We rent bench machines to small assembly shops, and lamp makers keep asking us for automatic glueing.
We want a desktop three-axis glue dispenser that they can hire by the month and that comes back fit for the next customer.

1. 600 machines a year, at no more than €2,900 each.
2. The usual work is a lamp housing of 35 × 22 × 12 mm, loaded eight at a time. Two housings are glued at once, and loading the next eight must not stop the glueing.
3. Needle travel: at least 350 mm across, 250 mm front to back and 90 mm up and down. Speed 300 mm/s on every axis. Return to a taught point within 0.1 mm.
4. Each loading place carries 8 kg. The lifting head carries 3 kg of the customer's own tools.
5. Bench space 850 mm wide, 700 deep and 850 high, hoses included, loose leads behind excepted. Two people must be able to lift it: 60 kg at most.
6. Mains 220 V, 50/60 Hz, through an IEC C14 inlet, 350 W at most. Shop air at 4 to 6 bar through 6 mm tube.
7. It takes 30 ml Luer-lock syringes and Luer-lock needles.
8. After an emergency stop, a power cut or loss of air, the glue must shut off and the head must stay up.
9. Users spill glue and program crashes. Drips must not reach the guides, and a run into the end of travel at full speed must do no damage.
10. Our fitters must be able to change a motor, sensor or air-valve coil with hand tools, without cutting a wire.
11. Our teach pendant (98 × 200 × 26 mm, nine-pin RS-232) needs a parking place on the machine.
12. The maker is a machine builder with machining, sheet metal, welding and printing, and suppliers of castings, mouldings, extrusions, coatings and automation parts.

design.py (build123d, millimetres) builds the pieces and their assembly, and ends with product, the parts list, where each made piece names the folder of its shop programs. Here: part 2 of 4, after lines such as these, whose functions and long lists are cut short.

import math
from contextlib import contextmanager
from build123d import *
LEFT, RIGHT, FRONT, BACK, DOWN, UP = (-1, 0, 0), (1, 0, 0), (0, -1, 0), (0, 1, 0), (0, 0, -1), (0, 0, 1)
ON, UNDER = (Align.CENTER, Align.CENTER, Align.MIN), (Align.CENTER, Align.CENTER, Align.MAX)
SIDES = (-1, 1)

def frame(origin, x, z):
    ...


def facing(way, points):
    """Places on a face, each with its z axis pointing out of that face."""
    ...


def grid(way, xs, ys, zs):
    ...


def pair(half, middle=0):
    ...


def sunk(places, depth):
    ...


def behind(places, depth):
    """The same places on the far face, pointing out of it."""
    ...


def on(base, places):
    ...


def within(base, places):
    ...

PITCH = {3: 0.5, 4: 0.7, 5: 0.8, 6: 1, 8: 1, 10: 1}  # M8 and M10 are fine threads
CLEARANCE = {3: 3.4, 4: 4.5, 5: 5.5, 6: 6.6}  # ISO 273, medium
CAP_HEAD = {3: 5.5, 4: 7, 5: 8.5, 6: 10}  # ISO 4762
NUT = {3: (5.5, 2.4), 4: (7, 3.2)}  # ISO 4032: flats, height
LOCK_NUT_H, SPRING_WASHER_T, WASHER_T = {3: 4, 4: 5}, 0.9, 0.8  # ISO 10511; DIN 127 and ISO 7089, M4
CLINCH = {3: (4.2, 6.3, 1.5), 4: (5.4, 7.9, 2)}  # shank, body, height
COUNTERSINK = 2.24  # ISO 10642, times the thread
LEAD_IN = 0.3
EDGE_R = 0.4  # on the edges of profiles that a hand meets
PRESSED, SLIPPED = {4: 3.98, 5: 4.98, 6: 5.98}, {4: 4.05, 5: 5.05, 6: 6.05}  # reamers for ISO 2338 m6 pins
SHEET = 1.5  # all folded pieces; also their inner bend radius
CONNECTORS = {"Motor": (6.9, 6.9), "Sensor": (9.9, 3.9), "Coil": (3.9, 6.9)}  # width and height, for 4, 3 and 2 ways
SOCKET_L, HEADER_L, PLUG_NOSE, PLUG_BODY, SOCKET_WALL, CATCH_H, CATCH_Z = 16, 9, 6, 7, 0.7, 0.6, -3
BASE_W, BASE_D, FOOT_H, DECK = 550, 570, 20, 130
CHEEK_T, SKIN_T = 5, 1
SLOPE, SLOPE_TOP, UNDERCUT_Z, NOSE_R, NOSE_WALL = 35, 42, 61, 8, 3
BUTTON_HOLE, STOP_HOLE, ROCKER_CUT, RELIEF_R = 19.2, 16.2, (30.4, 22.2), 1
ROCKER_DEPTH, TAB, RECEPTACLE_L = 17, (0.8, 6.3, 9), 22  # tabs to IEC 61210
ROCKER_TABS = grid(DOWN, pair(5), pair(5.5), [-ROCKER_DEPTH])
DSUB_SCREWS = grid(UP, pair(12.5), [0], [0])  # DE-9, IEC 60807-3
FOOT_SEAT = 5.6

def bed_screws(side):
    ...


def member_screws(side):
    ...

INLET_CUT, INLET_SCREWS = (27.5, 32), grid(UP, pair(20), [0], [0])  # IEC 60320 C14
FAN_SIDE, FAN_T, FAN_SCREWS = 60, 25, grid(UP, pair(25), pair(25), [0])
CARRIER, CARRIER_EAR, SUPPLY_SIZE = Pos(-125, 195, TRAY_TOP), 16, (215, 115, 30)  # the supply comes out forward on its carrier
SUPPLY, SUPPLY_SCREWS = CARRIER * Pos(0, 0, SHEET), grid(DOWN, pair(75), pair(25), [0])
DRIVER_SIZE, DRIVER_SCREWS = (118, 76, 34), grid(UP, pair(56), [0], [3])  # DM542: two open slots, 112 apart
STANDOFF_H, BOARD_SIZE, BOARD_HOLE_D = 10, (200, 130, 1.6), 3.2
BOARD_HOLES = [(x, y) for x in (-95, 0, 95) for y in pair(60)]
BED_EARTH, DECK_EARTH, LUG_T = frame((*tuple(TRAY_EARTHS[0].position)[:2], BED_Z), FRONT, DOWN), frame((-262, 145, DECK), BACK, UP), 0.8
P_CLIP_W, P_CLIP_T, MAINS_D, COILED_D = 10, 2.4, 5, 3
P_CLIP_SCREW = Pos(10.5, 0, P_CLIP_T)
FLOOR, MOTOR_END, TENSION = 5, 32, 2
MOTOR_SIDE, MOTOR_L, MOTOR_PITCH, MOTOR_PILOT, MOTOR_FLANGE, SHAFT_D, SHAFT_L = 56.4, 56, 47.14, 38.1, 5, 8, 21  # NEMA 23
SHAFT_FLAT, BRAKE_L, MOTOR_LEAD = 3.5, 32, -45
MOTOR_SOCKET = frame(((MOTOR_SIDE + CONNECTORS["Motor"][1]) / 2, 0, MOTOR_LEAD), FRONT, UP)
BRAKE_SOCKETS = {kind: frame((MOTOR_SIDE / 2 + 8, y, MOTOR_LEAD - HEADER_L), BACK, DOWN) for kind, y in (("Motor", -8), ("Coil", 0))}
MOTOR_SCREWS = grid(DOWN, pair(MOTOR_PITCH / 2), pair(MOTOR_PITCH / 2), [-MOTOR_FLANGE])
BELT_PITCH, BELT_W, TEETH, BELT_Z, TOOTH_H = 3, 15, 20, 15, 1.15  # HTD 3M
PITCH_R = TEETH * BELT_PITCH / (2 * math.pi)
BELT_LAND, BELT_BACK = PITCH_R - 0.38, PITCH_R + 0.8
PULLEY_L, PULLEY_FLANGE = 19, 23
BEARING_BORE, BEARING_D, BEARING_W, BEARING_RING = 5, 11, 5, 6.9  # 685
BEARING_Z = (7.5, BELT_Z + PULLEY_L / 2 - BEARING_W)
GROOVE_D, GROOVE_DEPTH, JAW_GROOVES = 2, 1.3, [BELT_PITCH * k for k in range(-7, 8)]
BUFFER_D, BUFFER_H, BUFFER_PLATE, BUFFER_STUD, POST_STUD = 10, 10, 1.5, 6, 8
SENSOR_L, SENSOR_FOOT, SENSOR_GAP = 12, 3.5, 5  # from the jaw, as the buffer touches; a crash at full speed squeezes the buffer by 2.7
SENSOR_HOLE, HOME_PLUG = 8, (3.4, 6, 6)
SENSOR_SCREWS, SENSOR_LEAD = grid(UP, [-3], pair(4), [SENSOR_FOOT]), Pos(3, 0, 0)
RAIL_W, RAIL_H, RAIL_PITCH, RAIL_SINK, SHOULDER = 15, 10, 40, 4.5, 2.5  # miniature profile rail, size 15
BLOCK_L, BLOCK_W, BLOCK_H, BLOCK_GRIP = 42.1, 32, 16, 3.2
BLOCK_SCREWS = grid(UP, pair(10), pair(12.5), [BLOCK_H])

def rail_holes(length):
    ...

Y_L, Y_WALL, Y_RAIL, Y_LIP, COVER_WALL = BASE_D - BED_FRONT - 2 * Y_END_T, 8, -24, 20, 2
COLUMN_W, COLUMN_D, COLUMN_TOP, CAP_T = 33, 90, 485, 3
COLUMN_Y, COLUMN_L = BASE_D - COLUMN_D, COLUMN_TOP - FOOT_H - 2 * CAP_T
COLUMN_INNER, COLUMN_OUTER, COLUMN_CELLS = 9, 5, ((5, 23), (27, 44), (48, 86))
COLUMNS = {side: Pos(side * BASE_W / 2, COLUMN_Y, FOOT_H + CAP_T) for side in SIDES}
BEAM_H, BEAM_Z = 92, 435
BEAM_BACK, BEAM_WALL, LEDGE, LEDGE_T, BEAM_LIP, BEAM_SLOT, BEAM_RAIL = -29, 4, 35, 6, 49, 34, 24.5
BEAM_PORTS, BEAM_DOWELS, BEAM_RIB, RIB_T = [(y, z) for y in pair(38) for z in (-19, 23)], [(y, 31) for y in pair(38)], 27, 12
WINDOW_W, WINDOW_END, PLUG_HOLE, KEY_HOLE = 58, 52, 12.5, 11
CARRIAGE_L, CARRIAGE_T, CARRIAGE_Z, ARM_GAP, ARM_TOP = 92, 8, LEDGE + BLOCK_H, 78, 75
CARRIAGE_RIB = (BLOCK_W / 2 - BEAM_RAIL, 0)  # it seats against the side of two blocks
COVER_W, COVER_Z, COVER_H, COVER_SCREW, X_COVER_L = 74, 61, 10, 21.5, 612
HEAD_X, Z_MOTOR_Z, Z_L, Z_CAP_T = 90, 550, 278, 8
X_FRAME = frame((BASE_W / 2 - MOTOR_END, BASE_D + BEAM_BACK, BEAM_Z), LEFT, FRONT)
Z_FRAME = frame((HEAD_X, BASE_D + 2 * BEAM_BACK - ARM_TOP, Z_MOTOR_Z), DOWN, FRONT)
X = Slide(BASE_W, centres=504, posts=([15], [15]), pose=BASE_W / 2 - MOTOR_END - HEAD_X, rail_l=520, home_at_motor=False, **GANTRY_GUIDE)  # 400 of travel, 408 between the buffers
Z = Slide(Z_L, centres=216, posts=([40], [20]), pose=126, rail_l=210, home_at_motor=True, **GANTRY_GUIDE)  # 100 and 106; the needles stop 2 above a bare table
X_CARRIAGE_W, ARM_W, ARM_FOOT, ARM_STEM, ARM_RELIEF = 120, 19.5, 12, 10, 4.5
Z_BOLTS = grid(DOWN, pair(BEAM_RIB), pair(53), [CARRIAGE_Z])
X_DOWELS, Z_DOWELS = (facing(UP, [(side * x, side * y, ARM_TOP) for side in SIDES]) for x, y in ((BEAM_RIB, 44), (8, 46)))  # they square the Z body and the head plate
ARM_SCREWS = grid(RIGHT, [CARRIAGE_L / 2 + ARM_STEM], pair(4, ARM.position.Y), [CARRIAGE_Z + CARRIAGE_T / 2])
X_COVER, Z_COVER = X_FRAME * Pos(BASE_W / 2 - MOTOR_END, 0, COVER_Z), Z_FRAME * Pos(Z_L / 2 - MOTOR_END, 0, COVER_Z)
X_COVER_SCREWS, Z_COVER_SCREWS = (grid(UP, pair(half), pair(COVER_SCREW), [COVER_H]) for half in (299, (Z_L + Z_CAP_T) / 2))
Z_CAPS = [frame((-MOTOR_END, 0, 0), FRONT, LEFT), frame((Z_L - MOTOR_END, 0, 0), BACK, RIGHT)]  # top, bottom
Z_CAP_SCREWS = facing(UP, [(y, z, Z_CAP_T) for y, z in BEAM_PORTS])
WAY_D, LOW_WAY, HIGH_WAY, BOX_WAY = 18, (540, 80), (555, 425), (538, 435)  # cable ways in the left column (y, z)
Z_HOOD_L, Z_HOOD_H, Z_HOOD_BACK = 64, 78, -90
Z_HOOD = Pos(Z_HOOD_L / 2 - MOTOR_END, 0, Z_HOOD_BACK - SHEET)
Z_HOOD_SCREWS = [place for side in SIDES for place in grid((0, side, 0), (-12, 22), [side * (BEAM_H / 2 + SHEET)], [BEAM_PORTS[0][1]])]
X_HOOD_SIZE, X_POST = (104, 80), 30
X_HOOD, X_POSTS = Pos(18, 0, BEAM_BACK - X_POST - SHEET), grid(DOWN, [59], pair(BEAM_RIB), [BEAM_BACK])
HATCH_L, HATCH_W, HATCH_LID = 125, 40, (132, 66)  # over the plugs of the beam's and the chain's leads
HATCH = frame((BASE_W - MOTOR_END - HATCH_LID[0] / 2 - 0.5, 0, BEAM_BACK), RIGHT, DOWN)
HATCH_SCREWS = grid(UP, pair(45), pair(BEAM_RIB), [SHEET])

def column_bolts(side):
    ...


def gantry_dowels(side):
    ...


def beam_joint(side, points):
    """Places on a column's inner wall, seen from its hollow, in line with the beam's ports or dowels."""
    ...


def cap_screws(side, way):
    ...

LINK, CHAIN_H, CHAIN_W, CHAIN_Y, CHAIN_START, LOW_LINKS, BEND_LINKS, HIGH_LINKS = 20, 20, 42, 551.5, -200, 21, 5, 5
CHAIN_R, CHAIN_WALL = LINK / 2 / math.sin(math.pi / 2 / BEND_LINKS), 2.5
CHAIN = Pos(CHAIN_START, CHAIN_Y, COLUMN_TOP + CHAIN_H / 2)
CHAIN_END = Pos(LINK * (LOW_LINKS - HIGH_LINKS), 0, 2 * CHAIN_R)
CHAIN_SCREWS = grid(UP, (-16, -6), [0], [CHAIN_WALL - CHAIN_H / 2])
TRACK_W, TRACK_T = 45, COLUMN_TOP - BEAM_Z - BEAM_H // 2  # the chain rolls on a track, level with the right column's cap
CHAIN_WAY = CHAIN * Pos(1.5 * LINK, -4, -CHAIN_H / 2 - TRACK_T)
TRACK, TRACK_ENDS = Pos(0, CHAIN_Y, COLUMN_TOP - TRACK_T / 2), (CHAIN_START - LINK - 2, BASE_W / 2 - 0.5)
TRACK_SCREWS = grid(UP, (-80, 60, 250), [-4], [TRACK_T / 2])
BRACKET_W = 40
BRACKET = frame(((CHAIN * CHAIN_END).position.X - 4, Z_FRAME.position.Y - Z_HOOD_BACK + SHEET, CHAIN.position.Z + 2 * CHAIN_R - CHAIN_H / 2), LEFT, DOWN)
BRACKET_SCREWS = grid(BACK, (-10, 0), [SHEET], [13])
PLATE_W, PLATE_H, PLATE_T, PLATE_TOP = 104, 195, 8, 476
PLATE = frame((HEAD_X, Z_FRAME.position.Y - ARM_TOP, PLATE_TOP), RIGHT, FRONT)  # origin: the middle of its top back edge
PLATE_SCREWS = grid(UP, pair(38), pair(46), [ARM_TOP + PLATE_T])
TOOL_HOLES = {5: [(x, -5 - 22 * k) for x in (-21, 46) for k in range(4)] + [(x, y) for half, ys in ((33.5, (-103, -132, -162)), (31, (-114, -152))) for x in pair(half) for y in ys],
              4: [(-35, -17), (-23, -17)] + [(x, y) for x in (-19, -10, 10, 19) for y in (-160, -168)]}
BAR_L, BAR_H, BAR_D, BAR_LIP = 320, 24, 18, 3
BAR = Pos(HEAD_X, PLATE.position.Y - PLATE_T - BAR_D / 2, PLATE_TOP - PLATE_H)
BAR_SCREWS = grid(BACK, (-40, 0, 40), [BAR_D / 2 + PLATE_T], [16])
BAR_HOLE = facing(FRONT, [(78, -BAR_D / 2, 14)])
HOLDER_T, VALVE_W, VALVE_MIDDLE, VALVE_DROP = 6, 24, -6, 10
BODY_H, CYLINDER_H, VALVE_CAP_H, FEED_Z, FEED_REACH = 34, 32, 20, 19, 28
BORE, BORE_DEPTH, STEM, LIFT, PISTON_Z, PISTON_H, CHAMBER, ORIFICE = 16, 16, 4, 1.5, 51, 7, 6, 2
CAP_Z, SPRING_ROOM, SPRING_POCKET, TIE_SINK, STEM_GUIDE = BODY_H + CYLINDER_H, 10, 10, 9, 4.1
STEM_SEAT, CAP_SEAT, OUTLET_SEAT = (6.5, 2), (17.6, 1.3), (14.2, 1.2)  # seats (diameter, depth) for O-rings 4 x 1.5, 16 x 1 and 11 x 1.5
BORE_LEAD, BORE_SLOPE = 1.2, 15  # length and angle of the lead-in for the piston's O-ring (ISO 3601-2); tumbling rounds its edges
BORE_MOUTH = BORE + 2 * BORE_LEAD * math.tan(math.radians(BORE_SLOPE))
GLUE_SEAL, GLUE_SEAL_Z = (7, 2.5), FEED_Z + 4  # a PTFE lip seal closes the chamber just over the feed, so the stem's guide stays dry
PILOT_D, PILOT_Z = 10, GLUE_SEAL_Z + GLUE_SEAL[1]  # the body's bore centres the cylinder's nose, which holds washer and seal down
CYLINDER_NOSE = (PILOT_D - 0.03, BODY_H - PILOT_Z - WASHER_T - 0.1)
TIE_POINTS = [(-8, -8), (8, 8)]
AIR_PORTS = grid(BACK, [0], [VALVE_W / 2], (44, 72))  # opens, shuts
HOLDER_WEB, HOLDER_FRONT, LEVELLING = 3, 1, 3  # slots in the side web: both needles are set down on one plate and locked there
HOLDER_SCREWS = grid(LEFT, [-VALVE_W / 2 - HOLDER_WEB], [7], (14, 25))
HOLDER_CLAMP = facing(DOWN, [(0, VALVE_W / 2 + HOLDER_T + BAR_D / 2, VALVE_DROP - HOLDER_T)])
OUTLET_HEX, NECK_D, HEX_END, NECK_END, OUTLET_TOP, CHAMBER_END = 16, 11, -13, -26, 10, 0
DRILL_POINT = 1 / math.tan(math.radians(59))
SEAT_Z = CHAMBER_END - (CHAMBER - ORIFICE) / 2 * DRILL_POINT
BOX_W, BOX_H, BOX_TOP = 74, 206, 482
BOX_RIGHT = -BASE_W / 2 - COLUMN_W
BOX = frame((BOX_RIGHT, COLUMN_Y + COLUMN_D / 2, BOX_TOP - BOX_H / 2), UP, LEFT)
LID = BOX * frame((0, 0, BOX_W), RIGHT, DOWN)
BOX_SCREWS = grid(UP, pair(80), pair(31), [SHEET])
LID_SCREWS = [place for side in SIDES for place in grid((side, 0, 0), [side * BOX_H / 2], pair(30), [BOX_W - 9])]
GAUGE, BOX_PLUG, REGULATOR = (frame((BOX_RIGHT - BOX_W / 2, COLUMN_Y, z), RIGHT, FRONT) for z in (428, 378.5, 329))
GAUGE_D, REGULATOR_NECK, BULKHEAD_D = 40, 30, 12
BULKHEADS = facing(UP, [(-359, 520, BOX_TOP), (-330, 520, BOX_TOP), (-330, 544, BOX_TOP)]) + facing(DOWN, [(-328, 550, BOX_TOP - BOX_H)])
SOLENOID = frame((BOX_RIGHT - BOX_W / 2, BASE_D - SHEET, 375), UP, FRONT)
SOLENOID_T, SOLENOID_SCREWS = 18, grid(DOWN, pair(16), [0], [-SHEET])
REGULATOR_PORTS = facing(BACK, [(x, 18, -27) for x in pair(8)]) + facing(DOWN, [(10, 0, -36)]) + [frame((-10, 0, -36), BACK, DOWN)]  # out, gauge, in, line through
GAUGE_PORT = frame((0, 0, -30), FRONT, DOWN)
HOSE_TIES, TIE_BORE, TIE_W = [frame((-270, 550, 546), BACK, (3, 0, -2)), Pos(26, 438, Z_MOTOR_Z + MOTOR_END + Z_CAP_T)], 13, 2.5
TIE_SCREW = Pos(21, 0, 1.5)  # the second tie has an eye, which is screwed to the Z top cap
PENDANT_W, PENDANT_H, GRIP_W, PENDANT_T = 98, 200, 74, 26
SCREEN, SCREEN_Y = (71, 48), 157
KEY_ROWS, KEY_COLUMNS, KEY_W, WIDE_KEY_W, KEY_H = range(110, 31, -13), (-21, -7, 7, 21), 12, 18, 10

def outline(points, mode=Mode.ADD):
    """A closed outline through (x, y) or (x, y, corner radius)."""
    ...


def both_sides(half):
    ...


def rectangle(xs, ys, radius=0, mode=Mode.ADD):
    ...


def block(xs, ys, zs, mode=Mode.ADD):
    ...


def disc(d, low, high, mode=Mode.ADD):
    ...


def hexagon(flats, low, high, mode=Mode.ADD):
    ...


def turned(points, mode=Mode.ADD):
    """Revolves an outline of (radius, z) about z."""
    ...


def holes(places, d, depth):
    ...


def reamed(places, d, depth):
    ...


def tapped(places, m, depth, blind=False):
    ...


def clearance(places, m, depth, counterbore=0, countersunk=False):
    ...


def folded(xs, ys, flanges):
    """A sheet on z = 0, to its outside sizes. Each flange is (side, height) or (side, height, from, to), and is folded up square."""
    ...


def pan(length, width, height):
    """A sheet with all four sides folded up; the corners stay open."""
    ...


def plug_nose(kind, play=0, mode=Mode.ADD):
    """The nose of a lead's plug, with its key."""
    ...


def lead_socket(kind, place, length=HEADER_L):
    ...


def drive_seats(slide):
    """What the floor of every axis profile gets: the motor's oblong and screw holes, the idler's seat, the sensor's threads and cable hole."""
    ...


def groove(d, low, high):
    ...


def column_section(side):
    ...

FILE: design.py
def column(side):
    here, inward = COLUMNS[side], (-side, 0, 0)
    extrude(column_section(side), amount=COLUMN_L)
    tapped(within(here, sunk(column_bolts(side), CHEEK_T)), 6, COLUMN_INNER)
    holes(within(here, sunk([bed_screws(side)[-1], member_screws(side)[-1]], -COLUMN_INNER)), KEY_HOLE, COLUMN_INNER)  # room for the cheek's screw heads
    clearance(within(here, beam_joint(side, BEAM_PORTS)), 6, COLUMN_INNER)
    holes(within(here, sunk(beam_joint(side, BEAM_PORTS), COLUMN_INNER - COLUMN_W)), KEY_HOLE, COLUMN_W - COLUMN_INNER)  # the key reaches the beam's screws
    reamed(within(here, facing(inward, [place.position for place in sunk(beam_joint(side, BEAM_DOWELS), COLUMN_INNER)])), PRESSED[4], COLUMN_INNER)
    reamed(within(here, behind(gantry_dowels(side), -CHEEK_T)), SLIPPED[5], COLUMN_INNER)
    tapped(within(here, sunk(cap_screws(side, UP) + cap_screws(side, DOWN), CAP_T)), 4, 9, blind=True)
    tapped(within(here, [place for place in on(X_COVER, sunk(X_COVER_SCREWS, COVER_H)) if place.position.X * side > 0]), 3, COLUMN_CELLS[0][0])


def make_left_column():
    with BuildPart() as left:
        column(-1)
        holes(within(COLUMNS[-1], facing(RIGHT, [(-BASE_W / 2, *way) for way in (LOW_WAY, HIGH_WAY)])), WAY_D, COLUMN_INNER)
        holes(within(COLUMNS[-1], facing(LEFT, [(BOX_RIGHT, *BOX_WAY)])), KEY_HOLE, COLUMN_OUTER)
        tapped(within(COLUMNS[-1], on(BOX, sunk(BOX_SCREWS, SHEET))), 4, COLUMN_OUTER)
    return left.part


def make_right_column():
    jack = within(COLUMNS[1], on(X_FRAME, X.jack))
    with BuildPart() as right:
        column(1)
        clearance(sunk(jack, -COLUMN_INNER), 4, COLUMN_INNER)
        holes(sunk(jack, -COLUMN_W), KEY_HOLE, COLUMN_W - COLUMN_INNER)
    return right.part


def make_column_cap():
    with BuildPart() as cap:
        with BuildSketch():
            RectangleRounded(COLUMN_W, COLUMN_D, 1.5)
        extrude(amount=CAP_T)
        clearance(within(column_cap(1, COLUMN_TOP - CAP_T), cap_screws(1, UP)), 4, CAP_T)
    return cap.part


def column_cap(side, z):
    """The left caps are the right ones turned over."""
    return frame((side * (BASE_W + COLUMN_W) / 2, COLUMN_Y + COLUMN_D / 2, z + CAP_T * (side < 0)), (side, 0, 0), (0, 0, side))


def beam_section():
    """Three cells: rails in front, the belt between ledges and floor, motor and cables behind."""
    inner, shoulder = BEAM_H / 2 - BEAM_WALL, BEAM_RAIL + RAIL_W / 2
    back, under = BEAM_BACK + BEAM_WALL, LEDGE - LEDGE_T
    with BuildSketch() as section:
        outline(both_sides([(BEAM_H / 2, BEAM_BACK, 1.5), (BEAM_H / 2, BEAM_LIP, 1), (inner, BEAM_LIP, 1), (inner, LEDGE + SHOULDER, 0.5), (shoulder, LEDGE + SHOULDER), (shoulder, LEDGE),
                            (BEAM_SLOT / 2, LEDGE), (BEAM_SLOT / 2, under, 1), (32, under, 1), (32, 17, 4), (inner, 17, 1), (inner, FLOOR, 1)]))
        outline(both_sides([(inner, 0, 1), (inner, -13, 1), (33, -13, 2), (33, -17, 1), (22, -17, 2), (22, back, 1)]), Mode.SUBTRACT)
        with Locations(*BEAM_PORTS):
            Circle((6 - PITCH[6]) / 2, mode=Mode.SUBTRACT)
    return section.sketch


def motor_window():
    with BuildSketch() as plan:
        rectangle((-MOTOR_END - 20, WINDOW_END), pair(WINDOW_W / 2, X.drive.position.Y), 7)
    return plan.sketch


def beam(slide, length):
    extrude(Plane.YZ.offset(-MOTOR_END) * beam_section(), amount=length)
    extrude(motor_window(), amount=BEAM_BACK, mode=Mode.SUBTRACT)
    drive_seats(slide)
    tapped(slide.rail_screws, 3, LEDGE_T)
    for way, x in ((LEFT, -MOTOR_END), (RIGHT, length - MOTOR_END)):
        tapped(facing(way, [(x, y, z) for y, z in BEAM_PORTS]), 6, 15)


IDLER_ACCESS = Z.idler * frame((0, 0, BEAM_BACK), RIGHT, DOWN)


def hatch():
    with BuildSketch() as plan:
        rectangle((BASE_W - MOTOR_END - HATCH_L, BASE_W - MOTOR_END + 20), pair(HATCH_W / 2), 7)
    return plan.sketch


def make_x_beam():
    dowels = within(X_FRAME, sunk(beam_joint(-1, BEAM_DOWELS) + beam_joint(1, BEAM_DOWELS), COLUMN_INNER))
    with BuildPart() as x_beam:
        beam(X, BASE_W)
        reamed(dowels, SLIPPED[4], 8)
        extrude(Pos(0, 0, BEAM_BACK) * hatch(), amount=BEAM_WALL, mode=Mode.SUBTRACT)
        tapped(X_POSTS + on(HATCH, sunk(HATCH_SCREWS, SHEET)), 4, RIB_T)
        tapped(within(X_FRAME, sunk(on(CHAIN, sunk(CHAIN_SCREWS, CHAIN_WALL)) + on(TRACK, TRACK_SCREWS), TRACK_T)), 3, BEAM_WALL)
        holes(within(X_FRAME, [CHAIN_WAY]), PLUG_HOLE, 2 * BEAM_WALL)
    return x_beam.part


def make_hatch_lid():
    with BuildPart() as lid:
        with BuildSketch():
            RectangleRounded(*HATCH_LID, 3)
        extrude(amount=SHEET)
        clearance(HATCH_SCREWS, 4, SHEET)
    return lid.part


def make_chain_track():
    with BuildPart() as track:
        block(TRACK_ENDS, pair(TRACK_W / 2), pair(TRACK_T / 2))
        fillet(track.edges().filter_by(Axis.X), EDGE_R)
        clearance(TRACK_SCREWS, 3, TRACK_T, countersunk=True)
        clearance(within(TRACK, on(CHAIN, sunk(CHAIN_SCREWS, CHAIN_WALL))), 3, TRACK_T)
        holes(within(TRACK, sunk([CHAIN_WAY], -TRACK_T)), WAY_D, TRACK_T)  # takes the head of the beam's cable bush
    return track.part


def make_z_body():
    with BuildPart() as body:
        beam(Z, Z_L)
        holes([IDLER_ACCESS], PLUG_HOLE, BEAM_WALL)
        reamed(within(Z_FRAME, on(X_FRAME * X.carriage, behind(X_DOWELS, 0))), SLIPPED[4], RIB_T)
        tapped(within(Z_FRAME, on(X_FRAME * X.carriage, sunk(Z_BOLTS, ARM_TOP - CARRIAGE_Z))), 5, RIB_T)
        tapped(sunk(Z_HOOD_SCREWS, SHEET), 3, BEAM_H / 2 + BEAM_PORTS[0][0])
    return body.part


def cover_section():
    half, roof = COVER_W / 2, COVER_H - COVER_WALL
    with BuildSketch() as section:
        outline(both_sides([(half - 9, COVER_H, 14), (half, COVER_H - 4, 5), (half, 0, EDGE_R), (half - COVER_WALL, 0, EDGE_R), (half - COVER_WALL, roof - 3.3, 3), (half - 9.5, roof),
                            (COVER_SCREW + 3, roof), (COVER_SCREW + 3, 0), (COVER_SCREW - 3, 0), (COVER_SCREW - 3, roof, 1)]))
    return section.sketch


def make_x_cover():
    with BuildPart() as cover:
        extrude(Plane.YZ * cover_section(), amount=X_COVER_L / 2, both=True)
        clearance(X_COVER_SCREWS, 3, COVER_H)
    return cover.part


def make_z_cover():
    with BuildPart() as cover:
        extrude(Plane.YZ * cover_section(), amount=Z_L / 2 + Z_CAP_T, both=True)
        clearance(Z_COVER_SCREWS, 3, COVER_H)
    return cover.part


def gantry_carriage(width, dowels):
    """A plate on four blocks, with two arms that reach round the cover."""
    block(pair(CARRIAGE_L / 2), pair(width / 2), (CARRIAGE_Z, ARM_TOP))
    block(pair(CARRIAGE_L / 2), pair(ARM_GAP / 2), (CARRIAGE_Z + CARRIAGE_T, ARM_TOP), Mode.SUBTRACT)
    block(pair(CARRIAGE_L / 2), CARRIAGE_RIB, (CARRIAGE_Z - SHOULDER, CARRIAGE_Z))
    reamed(dowels, PRESSED[4], ARM_TOP - CARRIAGE_Z)
    clearance(sunk(X.block_screws, CARRIAGE_Z - ARM_TOP), 3, ARM_TOP - CARRIAGE_Z, counterbore=ARM_TOP - CARRIAGE_Z - CARRIAGE_T + BLOCK_GRIP)
    tapped(on(X.drive, sunk(ARM_SCREWS, ARM_STEM)), 4, 7.5, blind=True)
    tapped(X.post_seats, 4, 10, blind=True)


def make_x_carriage():
    with BuildPart() as carriage:
        gantry_carriage(X_CARRIAGE_W, X_DOWELS)
        clearance(Z_BOLTS, 5, ARM_TOP - CARRIAGE_Z)
    return carriage.part


def make_z_carriage():
    with BuildPart() as carriage:
        gantry_carriage(PLATE_W, Z_DOWELS)
        tapped(sunk(PLATE_SCREWS, PLATE_T), 5, 11, blind=True)
    return carriage.part


def z_cap(back):
    half = BEAM_H / 2 + SHEET
    with BuildSketch() as plan:
        outline(both_sides([(half, back, 3), (half, BEAM_LIP + 4, 3), (COVER_W / 2, BEAM_LIP + 4, 3.5), (COVER_W / 2, COVER_Z)]))
    extrude(plan.sketch, amount=Z_CAP_T)
    clearance(Z_CAP_SCREWS, 6, Z_CAP_T, countersunk=True)
    tapped(grid(BACK, pair(COVER_SCREW), [COVER_Z], [Z_CAP_T / 2]), 3, 8, blind=True)


def make_z_top_cap():
    with BuildPart() as cap:
        z_cap(Z_HOOD_BACK - SHEET)
        clearance(within(Z_CAPS[0], sunk(Z.jack, -Z_CAP_T)), 4, Z_CAP_T)
        tapped(within(Z_FRAME * Z_CAPS[0], sunk([HOSE_TIES[1] * TIE_SCREW], TIE_SCREW.position.Z)), 3, Z_CAP_T)
    return cap.part


def make_z_bottom_cap():
    with BuildPart() as cap:
        z_cap(BEAM_BACK)
    return cap.part


def make_z_hood():
    with BuildPart() as hood:
        folded(pair(Z_HOOD_L / 2 - 0.5), pair(BEAM_H / 2 + SHEET), [(FRONT, Z_HOOD_H), (BACK, Z_HOOD_H)])
        clearance(within(Z_HOOD, Z_HOOD_SCREWS), 3, SHEET)
        holes(within(Z_FRAME * Z_HOOD, on(BRACKET, sunk(BRACKET_SCREWS, SHEET))), CLINCH[3][0], SHEET)
    return hood.part


def make_x_hood():
    with BuildPart() as hood:
        pan(*X_HOOD_SIZE, X_POST + SHEET)
        clearance(within(X_HOOD, sunk(X_POSTS, -X_POST - SHEET)), 4, SHEET)
        with BuildSketch():  # vents behind the motor
            with Locations((-X_HOOD.position.X, 0)):
                with GridLocations(9, 1, 5, 1):
                    SlotOverall(44, 4, rotation=90)
        extrude(amount=SHEET, mode=Mode.SUBTRACT)
    return hood.part


def make_chain_bracket():
    with BuildPart() as bracket:
        folded(pair(BRACKET_W / 2), (0, CHAIN_W + 2), [(FRONT, 20)])
        clearance(BRACKET_SCREWS, 3, SHEET)
        holes(within(BRACKET, on(CHAIN * CHAIN_END, sunk(CHAIN_SCREWS, CHAIN_WALL))), CLINCH[3][0], SHEET)
    return bracket.part


# ======== Head and glue valves

def make_head_plate():
    with BuildPart() as plate:
        with BuildSketch():
            rectangle(pair(PLATE_W / 2), (-PLATE_H, 0), 2)
        extrude(amount=PLATE_T)
        clearance(within(PLATE, on(Z_FRAME * Z.carriage, PLATE_SCREWS)), 5, PLATE_T, counterbore=5)
        clearance(within(PLATE, on(BAR, BAR_SCREWS)), 5, PLATE_T, countersunk=True)
        reamed(within(PLATE, on(Z_FRAME * Z.carriage, behind(Z_DOWELS, 0))), SLIPPED[4], 5)
        for m, points in TOOL_HOLES.items():
            tapped(facing(UP, [(x, y, PLATE_T) for x, y in points]), m, PLATE_T)
    return plate.part


def crossbar_section():
    with BuildSketch() as section:
        rectangle(pair(BAR_D / 2), (0, BAR_H), 1)
        outline(both_sides([(3.1, 0), (3.1, BAR_LIP), (5.75, BAR_LIP, 0.4), (5.75, 9.2, 2)]), Mode.SUBTRACT)  # T-slot, size 6
        with Locations((-BAR_D / 2, BAR_H - 6)):
            Circle(1, mode=Mode.SUBTRACT)
        groove_lips, slot_lips = (section.vertices().group_by(across)[0].sort_by(lengthwise)[1:-1] for across, lengthwise in ((Axis.X, Axis.Y), (Axis.Y, Axis.X)))
        fillet(groove_lips + slot_lips, EDGE_R)
    return section.sketch


def make_crossbar():
    with BuildPart() as bar:
        extrude(Plane.YZ * crossbar_section(), amount=BAR_L / 2, both=True)
        tapped(sunk(BAR_SCREWS, PLATE_T), 5, 10, blind=True)
        tapped(BAR_HOLE, 3, 6, blind=True)
    return bar.part


def levelling_slots():
    with BuildSketch(Plane.YZ.offset(-VALVE_W / 2)) as slots:
        with Locations(*[tuple(screw.position)[1:] for screw in HOLDER_SCREWS]):
            SlotCenterToCenter(LEVELLING, CLEARANCE[4], rotation=90)
    return slots.sketch


def make_valve_holder():
    back, left, low = VALVE_W / 2, -VALVE_W / 2 - HOLDER_WEB, VALVE_DROP - HOLDER_T
    with BuildPart() as holder:
        block((left, back), (back, back + HOLDER_T), (low, BODY_H))
        block((left, back), (back, back + HOLDER_T + BAR_D), (low, VALVE_DROP))
        block((left, -back), (HOLDER_FRONT, back), (low, BODY_H))
        extrude(levelling_slots(), amount=-HOLDER_WEB, mode=Mode.SUBTRACT)
        clearance(HOLDER_CLAMP, 4, HOLDER_T)
    return holder.part


def ties(z):
    return facing(UP, [(x, y, z) for x, y in TIE_POINTS])


def make_valve_body():
    below, above, feed = facing(DOWN, [(0, 0, 0)]), [Pos(0, 0, BODY_H)], facing(FRONT, [(0, -VALVE_W / 2, FEED_Z)])
    with BuildPart() as body:
        Box(VALVE_W, VALVE_W, BODY_H, align=ON)
        chamfer(body.edges().filter_by(Axis.Z), 1)
        holes(below, *OUTLET_SEAT)
        tapped(below, 10, OUTLET_TOP + 1.5, blind=True)
        holes(below, CHAMBER, GLUE_SEAL_Z)
        reamed(above, PILOT_D, BODY_H - PILOT_Z)
        reamed([Pos(0, 0, PILOT_Z)], *GLUE_SEAL)
        tapped(feed, 8, 5.5)
        holes(feed, 7, 7.5)
        holes(feed, 3.4, VALVE_W / 2)
        tapped(ties(BODY_H), 3, 8, blind=True)
        tapped(sunk(HOLDER_SCREWS, HOLDER_WEB), 4, 6.5, blind=True)
    return body.part

def make_valve_cylinder():
    mouth, (nose_d, nose_l) = [Pos(0, 0, CYLINDER_H)], CYLINDER_NOSE
    with BuildPart() as cylinder:
        Box(VALVE_W, VALVE_W, CYLINDER_H, align=ON)
        chamfer(cylinder.edges().filter_by(Axis.Z), 1)
        disc(nose_d, -nose_l, 0)
        chamfer(cylinder.edges().sort_by(Axis.Z)[0], LEAD_IN)
        reamed(mouth, *CAP_SEAT)
        holes(mouth, BORE, BORE_DEPTH)
        with Locations(*sunk(mouth, CAP_SEAT[1])):
            Cone(BORE / 2, BORE_MOUTH / 2, BORE_LEAD, align=UNDER, mode=Mode.SUBTRACT)
        holes(mouth, SPRING_ROOM, CYLINDER_H - 6)
        holes(mouth, STEM_GUIDE, CYLINDER_H + nose_l)
        reamed(behind(mouth, CYLINDER_H + nose_l), *STEM_SEAT)
        clearance(ties(CYLINDER_H), 3, CYLINDER_H)
        tapped(within(Pos(0, 0, BODY_H), AIR_PORTS[:1]), 5, VALVE_W / 2)
    return cylinder.part


SPIGOT_H = 3


def make_valve_cap():
    with BuildPart() as cap:
        Box(VALVE_W, VALVE_W, VALVE_CAP_H, align=ON)
        chamfer(cap.edges().filter_by(Axis.Z), 1)
        disc(BORE - 0.1, -SPIGOT_H, 0)
        chamfer(cap.edges().sort_by(Axis.Z)[0], LEAD_IN)
        disc(SPRING_ROOM, -SPIGOT_H, SPRING_POCKET, Mode.SUBTRACT)
        tapped([Pos(0, 0, VALVE_CAP_H)], 4, VALVE_CAP_H - SPRING_POCKET)
        clearance(ties(VALVE_CAP_H), 3, VALVE_CAP_H, counterbore=TIE_SINK)
        tapped(within(Pos(0, 0, CAP_Z), AIR_PORTS[1:]), 5, VALVE_W / 2)
    return cap.part


PISTON_R, PISTON_GROOVE = BORE / 2 - 0.05, (BORE - 2.5, *pair(1, PISTON_H / 2))  # O-ring 13 x 1.5
PISTON_OUTLINE = [(PISTON_R - 0.5, 0), (PISTON_R, 0.5), (PISTON_R, PISTON_H - 0.5), (PISTON_R - 0.5, PISTON_H)]


def make_valve_piston():
    with BuildPart() as piston:
        turned([(0, 0), *PISTON_OUTLINE, (0, PISTON_H)])
        groove(*PISTON_GROOVE)
        tapped([Pos(0, 0, PISTON_H)], 3, PISTON_H)
    return piston.part


PISTON_TOP = PISTON_Z + PISTON_H
POINT, STEM_TOP, STEM_RELIEF = 1 / math.tan(math.radians(30)), PISTON_TOP + 5, (2.3, PISTON_Z, PISTON_Z + 1.5)
STEM_OUTLINE = [(0.5, SEAT_Z - (ORIFICE / 2 - 0.5) * POINT), (STEM / 2, SEAT_Z + (STEM - ORIFICE) / 2 * POINT), (STEM / 2, PISTON_Z), (1.5, PISTON_Z), (1.5, STEM_TOP - 0.4), (1.1, STEM_TOP)]


def make_valve_stem():
    with BuildPart() as stem:
        turned([(0, STEM_OUTLINE[0][1]), *STEM_OUTLINE, (0, STEM_TOP)])
        groove(*STEM_RELIEF)
    return stem.part


SPRING_D, SPRING_WIRE, SPRING_COILS, SPRING_FREE, SPRING_L = 9, 1, 6, 27, CAP_Z + SPRING_POCKET - PISTON_TOP  # 25 N on the seat; glue at 6 bar lifts with 7.5


def make_valve_spring():
    with BuildPart() as spring:
        disc(SPRING_D, 0, SPRING_L)
        disc(SPRING_D - 2 * SPRING_WIRE, 0, SPRING_L, Mode.SUBTRACT)
    return spring.part


OUTLET_RELIEF, PORT_CORE, PORT_THREAD, PORT_END = (8.5, 0, 2), 5 - PITCH[5], 6.5, HEX_END + 8.5  # an M5 port takes the Luer nose
OUTLET_CHAMFER = [(OUTLET_HEX / 2 - 0.2, HEX_END), (OUTLET_HEX / 2 + 1.5, HEX_END + 1)]
OUTLET_THREAD = [(OUTLET_HEX / 2 + 1.5, -1), (OUTLET_HEX / 2 - 0.2, 0), (5, 0), (5, OUTLET_TOP - 0.7), (4.3, OUTLET_TOP)]


def make_valve_outlet():
    with BuildPart() as outlet:
        turned([(PORT_CORE / 2, HEX_END), *OUTLET_CHAMFER, *OUTLET_THREAD, (CHAMBER / 2, OUTLET_TOP), (CHAMBER / 2, CHAMBER_END), (ORIFICE / 2, SEAT_Z),
                (ORIFICE / 2, PORT_END + (PORT_CORE - ORIFICE) / 2 * DRILL_POINT), (PORT_CORE / 2, PORT_END)])
        hexagon(OUTLET_HEX, HEX_END, OUTLET_TOP, Mode.INTERSECT)
        groove(*OUTLET_RELIEF)
        tapped(facing(DOWN, [(0, 0, HEX_END)]), 5, PORT_THREAD)
    return outlet.part


# ======== Regulator box and controller

def make_air_box():
    with BuildPart() as box:
        pan(BOX_H, COLUMN_D, BOX_W)
        for place, d in ((GAUGE, GAUGE_D + 0.4), (BOX_PLUG, KEY_HOLE), (REGULATOR, REGULATOR_NECK + 0.4)):
            holes(within(BOX, [place]), d, SHEET)
        holes(within(BOX, BULKHEADS), BULKHEAD_D + 0.3, SHEET)
        holes(within(BOX, facing(RIGHT, [(BOX_RIGHT, *BOX_WAY)])), KEY_HOLE + 3, SHEET)
        clearance(BOX_SCREWS, 4, SHEET)
        clearance(LID_SCREWS + within(BOX, on(SOLENOID, SOLENOID_SCREWS)), 3, SHEET)
    return box.part


def make_air_box_lid():
    with BuildPart() as lid:
        folded(pair(BOX_H / 2 - SHEET), pair(COLUMN_D / 2 - SHEET - 0.5), [(LEFT, 15), (RIGHT, 15)])
        holes(within(LID, on(BOX, sunk(LID_SCREWS, SHEET))), CLINCH[3][0], SHEET)
    return lid.part


def make_controller_board():
    with BuildPart() as board:
        Box(*BOARD_SIZE, align=ON)
        holes(facing(UP, [(x, y, BOARD_SIZE[2]) for x, y in BOARD_HOLES]), BOARD_HOLE_D, BOARD_SIZE[2])
    return board.part


# ======== Standard parts

def shank(m, length):
    return [(0, -length), (0.38 * m, -length), (m / 2, 0.12 * m - length)]


def make_cap_screw(m, length):
    head = CAP_HEAD[m] / 2
    with BuildPart() as screw:
        turned([*shank(m, length), (m / 2, 0), (head, 0), (head, 0.9 * m), (head - 0.1 * m, m), (0, m)])
        hexagon(max(m - 1, 2.5), 0.45 * m, m, Mode.SUBTRACT)
    return screw.part


def make_button_screw(m, length):
    with BuildPart() as screw:
        turned([*shank(m, length), (m / 2, 0), (0.95 * m, 0), (0.95 * m, 0.08 * m), (0.65 * m, 0.55 * m, 0.45 * m), (0, 0.55 * m)])
        hexagon(m / 2 + 0.5, 0.15 * m, m, Mode.SUBTRACT)
    return screw.part


def make_countersunk_screw(m, length):
    head = COUNTERSINK * m / 2
    with BuildPart() as screw:
        turned([*shank(m, length), (m / 2, m / 2 - head), (head, 0), (0, 0)])
        hexagon(m / 2 + 0.5, -0.4 * m, 0, Mode.SUBTRACT)
    return screw.part


def make_set_screw(m, length):
    with BuildPart() as screw:
        turned([*shank(m, length), (m / 2, 0), (0, 0)])
        hexagon(m / 2, -0.4 * m, 0, Mode.SUBTRACT)
    return screw.part


def make_nut(m, flats, height):
    with BuildPart() as nut:
        hexagon(flats, 0, height)
        disc(m, 0, height, Mode.SUBTRACT)
    return nut.part


def make_lock_nut(m):
    flats, height = NUT[m]
    with BuildPart() as nut:
        hexagon(flats, 0, height)
        turned([(0, height), (0.47 * flats, height), (0.47 * flats, LOCK_NUT_H[m], 0.5), (0, LOCK_NUT_H[m])])
        disc(m, 0, LOCK_NUT_H[m], Mode.SUBTRACT)
    return nut.part


def make_flange_nut():
    with BuildPart() as nut:  # DIN 6923, M5
        turned([(0, 0), (5.9, 0), (5.9, 1), (3.8, 1.8), (0, 1.8)])
        hexagon(8, 0, 5)
        disc(5, 0, 5, Mode.SUBTRACT)
    return nut.part


def make_dome_nut():
    flats, height = NUT[4]
    with BuildPart() as nut:
        hexagon(flats, 0, height)
        turned([(0, height), (3.3, height), (3.3, 8, 3.1), (0, 8)])
        disc(4, 0, 4.8, Mode.SUBTRACT)
    return nut.part


def make_ring(bore, d, height):
    with BuildPart() as ring:
        disc(d, 0, height)
        disc(bore, 0, height, Mode.SUBTRACT)
    return ring.part


def make_clinch_nut(m):
    neck, d, height = CLINCH[m]
    with BuildPart() as nut:
        turned([(m / 2, -0.9), (neck / 2, -0.9), (neck / 2, 0), (d / 2, 0), (d / 2, height), (m / 2, height)])
    return nut.part


def make_dowel(d, length):
    with BuildPart() as dowel:
        disc(d, 0, length)
        chamfer(dowel.edges().filter_by(GeomType.CIRCLE), d / 10)
    return dowel.part


def make_e_clip():
    with BuildPart() as clip:
        disc(9, 0, 0.7)
        disc(4, 0, 0.7, Mode.SUBTRACT)
        block((0, 9), pair(1.67), (0, 0.7), Mode.SUBTRACT)
    return clip.part


def make_o_ring(bore, cord):
    with BuildPart() as ring:
        Torus((bore + cord) / 2, cord / 2)
    return ring.part


def make_glue_seal():
    """Its two lips face the glue; a spring in the groove spreads them. Free, it is 1.8 across, for a gland of 1.5."""
    (d, height), lip, spread = GLUE_SEAL, 0.5, 0.15
    inner, outer = STEM / 2 - spread, d / 2 + spread
    with BuildPart() as seal:
        turned([(inner, 0), (inner + lip, 0), (inner + lip, 1), (outer - lip, 1), (outer - lip, 0), (outer, 0), (outer, height, 0.3), (inner, height, 0.3)])
    return seal.part


def make_post(length):
    with BuildPart() as post:
        hexagon(7, 0, length)
        disc(4, -POST_STUD, 0)
        disc(4, length - POST_STUD, length, Mode.SUBTRACT)
    return post.part


def make_buffer_stud():
    with BuildPart() as stud:
        turned([*shank(4, BUFFER_STUD), (2, 0), (BUFFER_D / 2, 0), (BUFFER_D / 2, BUFFER_PLATE), (0, BUFFER_PLATE)])
    return stud.part


def make_buffer():
    with BuildPart() as buffer:
        turned([(0, BUFFER_PLATE), (BUFFER_D / 2, BUFFER_PLATE), (BUFFER_D / 2, BUFFER_H, 1), (0, BUFFER_H)])
    return buffer.part


def make_p_clip(d):
    r = (d + P_CLIP_T) / 2
    with BuildPart() as clip:
        with BuildSketch(Plane.XZ):
            rectangle((0, P_CLIP_SCREW.position.X + 4.5), (0, P_CLIP_T))
            with Locations((0, r)):
                Circle(r)
                Circle(d / 2, mode=Mode.SUBTRACT)
        extrude(amount=P_CLIP_W / 2, both=True)
        holes([P_CLIP_SCREW], 4.4, P_CLIP_T)
    return clip.part


def make_cable_tie(eye=False):
    with BuildPart() as tie:
        disc(TIE_BORE + 2, 0, TIE_W)
        block((0, TIE_BORE / 2 + 4), pair(2.3), (0, 4))
        if eye:
            with BuildSketch():
                SlotCenterPoint((TIE_SCREW.position.X / 2, 0), (TIE_SCREW.position.X, 0), 7)
            extrude(amount=TIE_SCREW.position.Z)
            clearance([TIE_SCREW], 3, TIE_SCREW.position.Z)
        disc(TIE_BORE, 0, 4, Mode.SUBTRACT)
    return tie.part


def make_slot_nut():
    with BuildPart() as nut:
        with BuildSketch(Plane.YZ.offset(-6)):
            outline(both_sides([(3.5, -5), (5.3, -3.2), (5.3, 0), (2.95, 0), (2.95, 0.9)]))
        extrude(amount=17)
        disc(4, -5, 1, Mode.SUBTRACT)
    return nut.part


def make_hole_plug(d, wall, bush=False):
    """Snaps into a hole by two sprung barbs; as a bush it is open, and guards cables from the hole's edge."""
    r, end = d / 2 - 0.05, -wall - 3
    with BuildPart() as plug:
        turned([(0, 1.5), (r + 1.2, 1.5, 1), (r + 1.2, 0), (r, 0), (r, end + 0.4), (r - 0.4, end), (0, end)])
        with BuildSketch(Plane.XZ):
            outline(both_sides([(r + 0.45, -wall), (r - 0.5, end)]))
        extrude(amount=1.5, both=True)
        disc(d - 2, end, 1.5 if bush else 0, Mode.SUBTRACT)
        with GridLocations(1, 4, 1, 2):
            block(pair(d), pair(0.5), (end, -0.2), Mode.SUBTRACT)
    return plug.part


def make_foot():
    with BuildPart() as foot:
        turned([(3.2, 0), (19, 0), (16, FOOT_H, 2), (6.5, FOOT_H), (6.5, FOOT_SEAT), (3.2, FOOT_SEAT)])
    return foot.part


def make_ring_terminal():
    with BuildPart() as lug:
        disc(8, 0, LUG_T)
        block((0, 10), pair(2), (0, LUG_T))
        with Locations(frame((8, 0, 2.2), BACK, RIGHT)):
            disc(4.2, 0, 9)
        disc(4.3, 0, LUG_T, Mode.SUBTRACT)
    return lug.part


def make_receptacle():
    with BuildPart() as receptacle:
        block(pair(2.5), pair(4.75), (1, 12))
        disc(5, 12, RECEPTACLE_L)
        Box(*TAB, align=ON, mode=Mode.SUBTRACT)
        disc(2.6, TAB[2], RECEPTACLE_L, Mode.SUBTRACT)  # the core is crimped in here
    return receptacle.part


def make_lead_socket(kind):
    with BuildPart() as socket:
        lead_socket(kind, Pos(), SOCKET_L)
    return socket.part


def make_lead_plug(kind):
    width, height = CONNECTORS[kind]
    with BuildPart() as plug:
        Box(width, height, PLUG_BODY, align=ON)
        plug_nose(kind)
        with BuildSketch(Plane.YZ.shift_origin((0, height / 2, 0))):  # the latch
            outline([(0, PLUG_BODY), (0, 5), (0.7, 5), (0.7, CATCH_Z), (0.05, CATCH_Z), (0.7, -5), (1.5, -5), (1.5, PLUG_BODY)])
        extrude(amount=1.2, both=True)
    return plug.part


def make_home_plug():
    with BuildPart() as plug:
        Box(*HOME_PLUG)
    return plug.part


# ======== Bought drive parts

def rail_section(play):
    half = RAIL_W / 2 + play
    with BuildSketch(Plane.YZ) as section:
        outline(both_sides([(half, 0), (half, 4.5), (half - 1.2, 5.8), (half - 1.2, 6.8), (half, 8), (half, RAIL_H + play)]))
    return section.sketch


def make_rail(length):
    with BuildPart() as rail:
        extrude(rail_section(0), amount=length / 2, both=True)
        with Locations(*sunk(rail_holes(length), -RAIL_H)):
            CounterBoreHole(1.75, 3, RAIL_SINK)
    return rail.part


def make_guide_block():
    with BuildPart() as guide:
        block(pair(13.35), pair(BLOCK_W / 2), (4, BLOCK_H))
        block(pair(BLOCK_L / 2), pair(BLOCK_W / 2 - 0.5), (4, BLOCK_H - 0.6))
        extrude(rail_section(0.05), amount=BLOCK_L, both=True, mode=Mode.SUBTRACT)
        tapped(BLOCK_SCREWS, 3, 4)
    return guide.part


def stepper():
    with BuildSketch() as flange:
        Rectangle(MOTOR_SIDE, MOTOR_SIDE)
        chamfer(flange.vertices(), 4)
    with BuildSketch() as stator:
        Rectangle(MOTOR_SIDE, MOTOR_SIDE)
        with GridLocations(MOTOR_PITCH + 10, MOTOR_PITCH + 10, 2, 2):
            RectangleRounded(19.6, 19.6, 4.8, mode=Mode.SUBTRACT)
    extrude(flange.sketch, amount=-MOTOR_FLANGE)
    extrude(stator.sketch, amount=-MOTOR_L)
    disc(MOTOR_PILOT, 0, 1.6)
    disc(SHAFT_D + 0.06, 4 - MOTOR_L, 1.6, Mode.SUBTRACT)
    holes(MOTOR_SCREWS, 5.1, MOTOR_FLANGE)


def make_motor():
    with BuildPart() as motor:
        stepper()
        lead_socket("Motor", MOTOR_SOCKET)
    return motor.part


def make_brake_motor():
    with BuildPart() as motor:
        stepper()
        disc(56, -MOTOR_L - BRAKE_L, -MOTOR_L)
        block((MOTOR_SIDE / 2, MOTOR_SIDE / 2 + 12), (-13, 4), (MOTOR_LEAD, MOTOR_LEAD + 10))
        for kind, place in BRAKE_SOCKETS.items():
            lead_socket(kind, place)
    return motor.part


def make_motor_shaft():
    with BuildPart() as shaft:
        disc(SHAFT_D, 4.1 - MOTOR_L, SHAFT_L)
        chamfer(shaft.edges().sort_by(Axis.Z)[-1], 0.5)
        block(pair(SHAFT_D), (SHAFT_FLAT, SHAFT_D), (SHAFT_L - 15, SHAFT_L), Mode.SUBTRACT)
    return shaft.part


SET_SCREWS = facing(BACK, [(0, SHAFT_FLAT + 3, BELT_Z)]) + facing(RIGHT, [(SHAFT_D / 2 + 3, 0, BELT_Z)])


def toothed_wheel():
    low, high = pair(PULLEY_L / 2, BELT_Z)
    with BuildSketch(Plane.XY.offset(low)) as teeth:
        Circle(BELT_LAND)
        with PolarLocations(BELT_LAND, TEETH):
            SlotOverall(2 * GROOVE_DEPTH, GROOVE_D, mode=Mode.SUBTRACT)
    extrude(teeth.sketch, amount=PULLEY_L)
    disc(PULLEY_FLANGE, low, low + 1.2)
    disc(PULLEY_FLANGE, high - 1.2, high)


def make_pulley():
    with BuildPart() as pulley:
        toothed_wheel()
        disc(SHAFT_D, 0, 2 * BELT_Z, Mode.SUBTRACT)
        tapped(sunk(SET_SCREWS, -3), 3, 7)
    return pulley.part


def make_idler():
    with BuildPart() as idler:
        toothed_wheel()
        disc(BEARING_D - 1.6, 0, 2 * BELT_Z, Mode.SUBTRACT)
        disc(BEARING_D - 0.01, 0, BEARING_Z[0] + BEARING_W, Mode.SUBTRACT)
        disc(BEARING_D - 0.01, BEARING_Z[1], 2 * BELT_Z, Mode.SUBTRACT)
    return idler.part


def make_belt(slide):
    span, bend = slide.centres, math.pi * PITCH_R

    def point(s, r):
        """At s along the loop from the motor's pulley, and at radius r."""
        turns, s = divmod(s % (2 * (span + bend)), span + bend)
        angle = max(s - span, 0) / PITCH_R
        x, y = min(s, span) + r * math.sin(angle), r * math.cos(angle)
        return (span - x, -y) if turns else (x, y)

    tooth = ((-1, 0), (-0.5, TOOTH_H), (0.5, TOOTH_H), (1, 0))
    inside = [point(BELT_PITCH * k + s, BELT_LAND - depth) for k in range(round(2 * (span + bend) / BELT_PITCH)) for s, depth in tooth]
    with BuildPart() as belt:
        with BuildSketch(Plane.XY.offset(BELT_Z - BELT_W / 2)):
            with Locations((span / 2, 0)):
                SlotCenterToCenter(span, 2 * BELT_BACK)
            outline(inside, Mode.SUBTRACT)
        extrude(amount=BELT_W)
    return belt.part


def make_home_sensor():
    with BuildPart() as sensor:
        block(pair(SENSOR_L / 2), pair(6.7), (0, SENSOR_FOOT))
        block((0, SENSOR_L / 2), pair(6.7), (0, 12))
        block((0, SENSOR_L / 2), pair(3), (5, 12), Mode.SUBTRACT)
        holes(SENSOR_SCREWS, 3.2, SENSOR_FOOT)
        with Locations(SENSOR_LEAD):
            Box(*HOME_PLUG, mode=Mode.SUBTRACT)
    return sensor.part


def chain_pins():
    turn = LINK * LOW_LINKS
    bend = [(turn + CHAIN_R * math.sin(a), CHAIN_R * (1 - math.cos(a))) for a in (math.pi * k / BEND_LINKS for k in range(BEND_LINKS))]
    return [(LINK * k, 0) for k in range(LOW_LINKS)] + bend + [(turn - LINK * k, 2 * CHAIN_R) for k in range(HIGH_LINKS + 1)]


def make_drag_chain(pins, end_place):
    half, inner = CHAIN_H / 2, CHAIN_W / 2 - 2 * CHAIN_WALL
    with BuildPart() as link:
        for side in SIDES:
            block((0.5, LINK - 0.5), (side * inner, side * (inner + CHAIN_WALL)), pair(half))
            with Locations(frame((0, side * (inner + 1), 0), RIGHT, (0, side, 0))):
                disc(LINK - 2, 0, 2 * CHAIN_WALL - 1)
                disc(5, CHAIN_WALL, 2 * CHAIN_WALL, Mode.SUBTRACT)
            block(pair(4, LINK / 2), pair(inner), (side * half, side * (half - CHAIN_WALL)))
    with BuildPart() as end:
        with BuildSketch(Plane.XZ):
            outline([(4, -half), (4, half), (-7, half), (-LINK - 1, -2), (-LINK - 1, -half)])
        extrude(amount=CHAIN_W / 2 - 1, both=True)
        block(pair(2 * LINK), pair(inner), (CHAIN_WALL - half, half), Mode.SUBTRACT)
    with BuildPart() as chain:
        with Locations(*[Pos(x0, 0, z0) * Rot(0, -math.degrees(math.atan2(z1 - z0, x1 - x0)), 0) for (x0, z0), (x1, z1) in zip(pins, pins[1:])]):
            add(link.part)
        with Locations(end_place):
            add(end.part)
            holes(CHAIN_SCREWS, 3.4, CHAIN_WALL)
        with Locations(*within(CHAIN, sunk([CHAIN_WAY], -TRACK_T))):  # one rung is taken out where the cables come in
            Box(LINK, 2 * inner, CHAIN_WALL, align=ON, mode=Mode.SUBTRACT)
    return chain.part


# ======== Bought electrics

SUPPLY_TERMINALS = [Pos(SUPPLY_SIZE[0] / 2 - 8.5, 9.5 * k - 50, 19.5) for k in range(9)]  # L, N, earth, 3 x 0 V, 3 x 24 V
DRIVER_TERMINALS = {name: Pos(x, 6 - DRIVER_SIZE[1] / 2, 22) for name, x in (("step", -28), ("power", 10), ("motor", 32))}


def make_power_supply():
    length, width, height = SUPPLY_SIZE
    with BuildPart() as supply:
        Box(*SUPPLY_SIZE, align=ON)
        block((length / 2 - 17, length), pair(width), (17, height), Mode.SUBTRACT)
        with Locations(*SUPPLY_TERMINALS):
            disc(6.6, -2.5, 0)
            block(pair(7), (4, 5.5), (-2.5, 5.5))
        with BuildSketch(Plane.XY.offset(height)):
            with Locations((-68, 0)):
                Circle(29)
            with Locations((30, 0)):
                with GridLocations(10, 1, 10, 1):
                    Rectangle(4, 90)
        extrude(amount=-1.5, mode=Mode.SUBTRACT)
        tapped(SUPPLY_SCREWS, 4, 4)
    return supply.part


def make_stepper_driver():
    length, width, height = DRIVER_SIZE
    with BuildPart() as driver:
        block(pair(length / 2), pair(width / 2), (0, 3))
        block(pair(length / 2 - 9), (12 - width / 2, width / 2), (0, height))
        with Locations(*DRIVER_TERMINALS.values()):
            block(pair(10), (-5, 6), (-12, 0))
        with GridLocations(8, 1, 11, 1):
            block(pair(2), (width / 2 - 14, width), (5, height), Mode.SUBTRACT)
        with BuildSketch():
            for side, screw in zip(SIDES, DRIVER_SCREWS):
                SlotCenterPoint((side * length / 2, 0), (screw.position.X, 0), CLEARANCE[4])
        extrude(amount=3, mode=Mode.SUBTRACT)
    return driver.part


def make_fan():
    with BuildPart() as fan:
        with BuildSketch():
            RectangleRounded(FAN_SIDE, FAN_SIDE, 4)
            Circle(28.5, mode=Mode.SUBTRACT)
        extrude(amount=-FAN_T)
        disc(31, 1 - FAN_T, 0)
        with PolarLocations(22, 3):
            block(pair(8), pair(1.5), (-3, 0))
        with Locations(*[Rot(0, 0, 360 * k / 7) * Pos(20.5, 0, -14) * Rot(45, 0, 0) for k in range(7)]):
            Box(13, 16, 1)
        holes(FAN_SCREWS, 4.3, FAN_T)
    return fan.part


def make_mains_inlet():
    with BuildPart() as inlet:
        with BuildSketch():
            RectangleRounded(31, 36, 2)
            SlotOverall(50, 11)
        extrude(amount=3)
        block(pair(INLET_CUT[0] / 2 - 0.2), pair(INLET_CUT[1] / 2 - 0.2), (-24, 0))
        with BuildSketch(Plane.XY.offset(3)):
            outline(both_sides([(12.2, -3), (12.2, 8), (7, 13)]))
        extrude(amount=-18, mode=Mode.SUBTRACT)
        block(pair(11), (-14, -6), (2, 3), Mode.SUBTRACT)
        with Locations((-7, 3), (0, 7), (7, 3)):
            block(pair(1), pair(2), (-32, -1))
        clearance(sunk(INLET_SCREWS, -3), 3, 3, countersunk=True)
    return inlet.part


def make_rocker_housing():
    length, width = ROCKER_CUT
    with BuildPart() as housing:
        block(pair(16), pair(12.5), (0, 2.2))
        fillet(housing.edges().filter_by(Axis.Z), 1)
        block(pair(length / 2 - 0.15), pair(width / 2 - 0.15), (-ROCKER_DEPTH, 0))
        with BuildSketch(Plane.XZ):
            outline(both_sides([(length / 2 + 0.5, -NOSE_WALL), (length / 2 - 0.3, -11)]))
        extrude(amount=5, both=True)
        block(pair(11.5), pair(9), (-5, 3), Mode.SUBTRACT)
        with Locations(*ROCKER_TABS):
            Box(*TAB, align=ON)
    return housing.part


def make_rocker():
    with BuildPart() as rocker:
        with BuildSketch(Plane.XZ):
            outline([(0, -5), (10.8, -2.5), (11.2, 2.5), (0, 3), (-10.3, 6, 0.8), (-11.3, 1)])
        extrude(amount=8.9, both=True)
    return rocker.part


def make_push_button():
    with BuildPart() as button:
        turned([(0, 2.3), (7.25, 2.3), (7.25, 1), (7.6, 1), (7.6, 2), (10.2, 2), (11, 1.2), (11, 0), (9.5, 0), (9.5, -16), (8.5, -16), (8.5, -30), (0, -30)])
        with GridLocations(4.75, 1, 3, 1):
            block(pair(0.25), pair(1.4), (-37, -30))
    return button.part


STOP_TRAVEL, ROCKER_PIVOT, ROCKER_TILT = 4, 1.1, 16


def make_stop_body():
    with BuildPart() as body:
        turned([(0, -6), (6.05, -6), (6.05, 5), (11, 5, 1), (11, 0), (8, 0), (8, -10), (7.5, -10), (7.5, -28), (0, -28)])
        with GridLocations(6, 6, 2, 2):
            block(pair(0.25), pair(1.4), (-34, -28))
    return body.part


def make_stop_head():
    with BuildPart() as head:
        turned([(0, -2), (6, -2), (6, 5 + STOP_TRAVEL), (14.5, 5 + STOP_TRAVEL, 1), (14.5, 17, 3), (8, 19, 20), (0, 19)])
    return head.part


def dsub_shell(play):
    with BuildSketch() as shell:
        outline(both_sides([(7.4 + play, -3.95 - play, 2), (8.8 + play, 3.95 + play, 2)]))
    return shell.sketch


def make_dsub_socket():
    with BuildPart() as socket:
        block(pair(15.4), pair(6.25), (-1, 0))
        block(pair(9.5), pair(5.3), (-8, 0))
        extrude(dsub_shell(0), amount=6)
        with Locations(*DSUB_SCREWS):
            disc(5, -5, 0)
        holes(DSUB_SCREWS, 2.84, 5)
        holes(facing(UP, [(1.385 * k, -1.42 if k % 2 else 1.42, 6) for k in range(-4, 5)]), 1.1, 5)
    return socket.part


def make_jack_screw():
    with BuildPart() as screw:
        hexagon(4.75, 0, 4.8)
        disc(2.84, -7, 0)
        disc(2.84, 1, 4.8, Mode.SUBTRACT)
    return screw.part


PLUG_FACE, PLUG_L = SHEET + 4.8, 40


def make_dsub_plug():
    with BuildPart() as plug:
        with BuildSketch(Plane.XZ):
            outline(both_sides([(16, PLUG_FACE), (16, 24, 3), (6, PLUG_L, 2)]))
        extrude(amount=7.5, both=True)
        extrude(Pos(0, 0, 2) * dsub_shell(0.6), amount=PLUG_FACE)
        extrude(dsub_shell(0.05), amount=PLUG_FACE, mode=Mode.SUBTRACT)
        with Locations(*DSUB_SCREWS):
            disc(2.84, PLUG_FACE - 3.2, PLUG_FACE)
            disc(5, 20, PLUG_L)
    return plug.part


def keypad(play=0):
    (top, *rows), (*jog, right) = KEY_ROWS, KEY_COLUMNS
    with BuildSketch() as plan:
        with Locations((jog[0], top), *[(right, y) for y in KEY_ROWS]):
            RectangleRounded(KEY_W + 2 * play, KEY_H + 2 * play, 2 + play)
        with Locations((0, top)):
            RectangleRounded(WIDE_KEY_W + 2 * play, KEY_H + 2 * play, 2 + play)
        with Locations(*[(x, y) for x in jog for y in rows]):
            Circle(KEY_H / 2 + play)
    return plan.sketch


def make_pendant_case():
    with BuildPart() as case:
        with BuildSketch():
            half = [(GRIP_W / 2 - 2, 0, 8), (GRIP_W / 2, 92, 50), (PENDANT_W / 2, 122, 30), (PENDANT_W / 2, PENDANT_H - 8, 5)]
            outline(both_sides(half)[:4] + [(0, PENDANT_H + 4, 140)] + both_sides(half)[4:])
        extrude(amount=-PENDANT_T)
        fillet(case.faces().filter_by(Axis.Z).edges(), 3)
        block(pair(SCREEN[0] / 2), pair(SCREEN[1] / 2, SCREEN_Y), (-3, 0), Mode.SUBTRACT)
        extrude(keypad(0.2), amount=-1, mode=Mode.SUBTRACT)
    return case.part


def make_pendant_screen():
    with BuildPart() as screen:
        block(pair(SCREEN[0] / 2), pair(SCREEN[1] / 2, SCREEN_Y), (-3, -1))
    return screen.part


def make_pendant_keys():
    with BuildPart() as keys:
        extrude(keypad(), amount=1, both=True)
    return keys.part


# ======== Bought pneumatics and glue parts

def make_gauge_case():
    r = GAUGE_D / 2
    with BuildPart() as case:
        turned([(0, 0), (r - 2, 0), (r - 2, 5), (r + 1.5, 5, 2), (r + 1.5, 0), (r, 0), (r, -22), (6, -22), (6, -30), (0, -30)])
        with BuildSketch(Plane.XZ):  # panel clips
            outline(both_sides([(r + 0.6, -SHEET), (r - 0.5, -14)]))
        extrude(amount=2, both=True)
        tapped([GAUGE_PORT], 5, 6)
    return case.part


def make_gauge_dial():
    with BuildPart() as dial:
        disc(GAUGE_D - 4, 0, 1)
        disc(2, 1, 2.4)
        with PolarLocations(GAUGE_D / 2 - 5, 11, -45, 270, endpoint=True):
            block(pair(1.75), pair(0.3), (0.7, 1), Mode.SUBTRACT)
    return dial.part


def make_gauge_pointer():
    with BuildPart() as pointer:
        with BuildSketch(Plane.XY.offset(1.6)):
            outline(both_sides([(1.4, -9), (0.3, 15)]))
        extrude(amount=0.5)
        disc(4, 1, 2.8)
        disc(2, 1, 2.4, Mode.SUBTRACT)
    return pointer.part


def make_regulator_body():
    with BuildPart() as body:
        block(pair(18), pair(18), (-36, -SHEET))
        fillet(body.edges().filter_by(Axis.Z), 3)
        disc(REGULATOR_NECK, -SHEET, 8)
        disc(18, 8, 24)
        tapped(REGULATOR_PORTS, 5, 6)
    return body.part


def make_regulator_knob():
    with BuildPart() as knob:
        turned([(0, 24), (9.05, 24), (9.05, 8), (14, 8), (13, 30, 2), (9, 30), (9, 29), (0, 29)])
        with PolarLocations(14, 16):
            disc(2.5, 13, 30, Mode.SUBTRACT)
    return knob.part


def make_regulator_nut():
    with BuildPart() as nut:
        turned([(REGULATOR_NECK / 2, 0), (19.5, 0), (19.5, 6, 1), (REGULATOR_NECK / 2, 6)])
        with PolarLocations(20.5, 12):
            disc(3.5, 1.5, 6, Mode.SUBTRACT)
    return nut.part
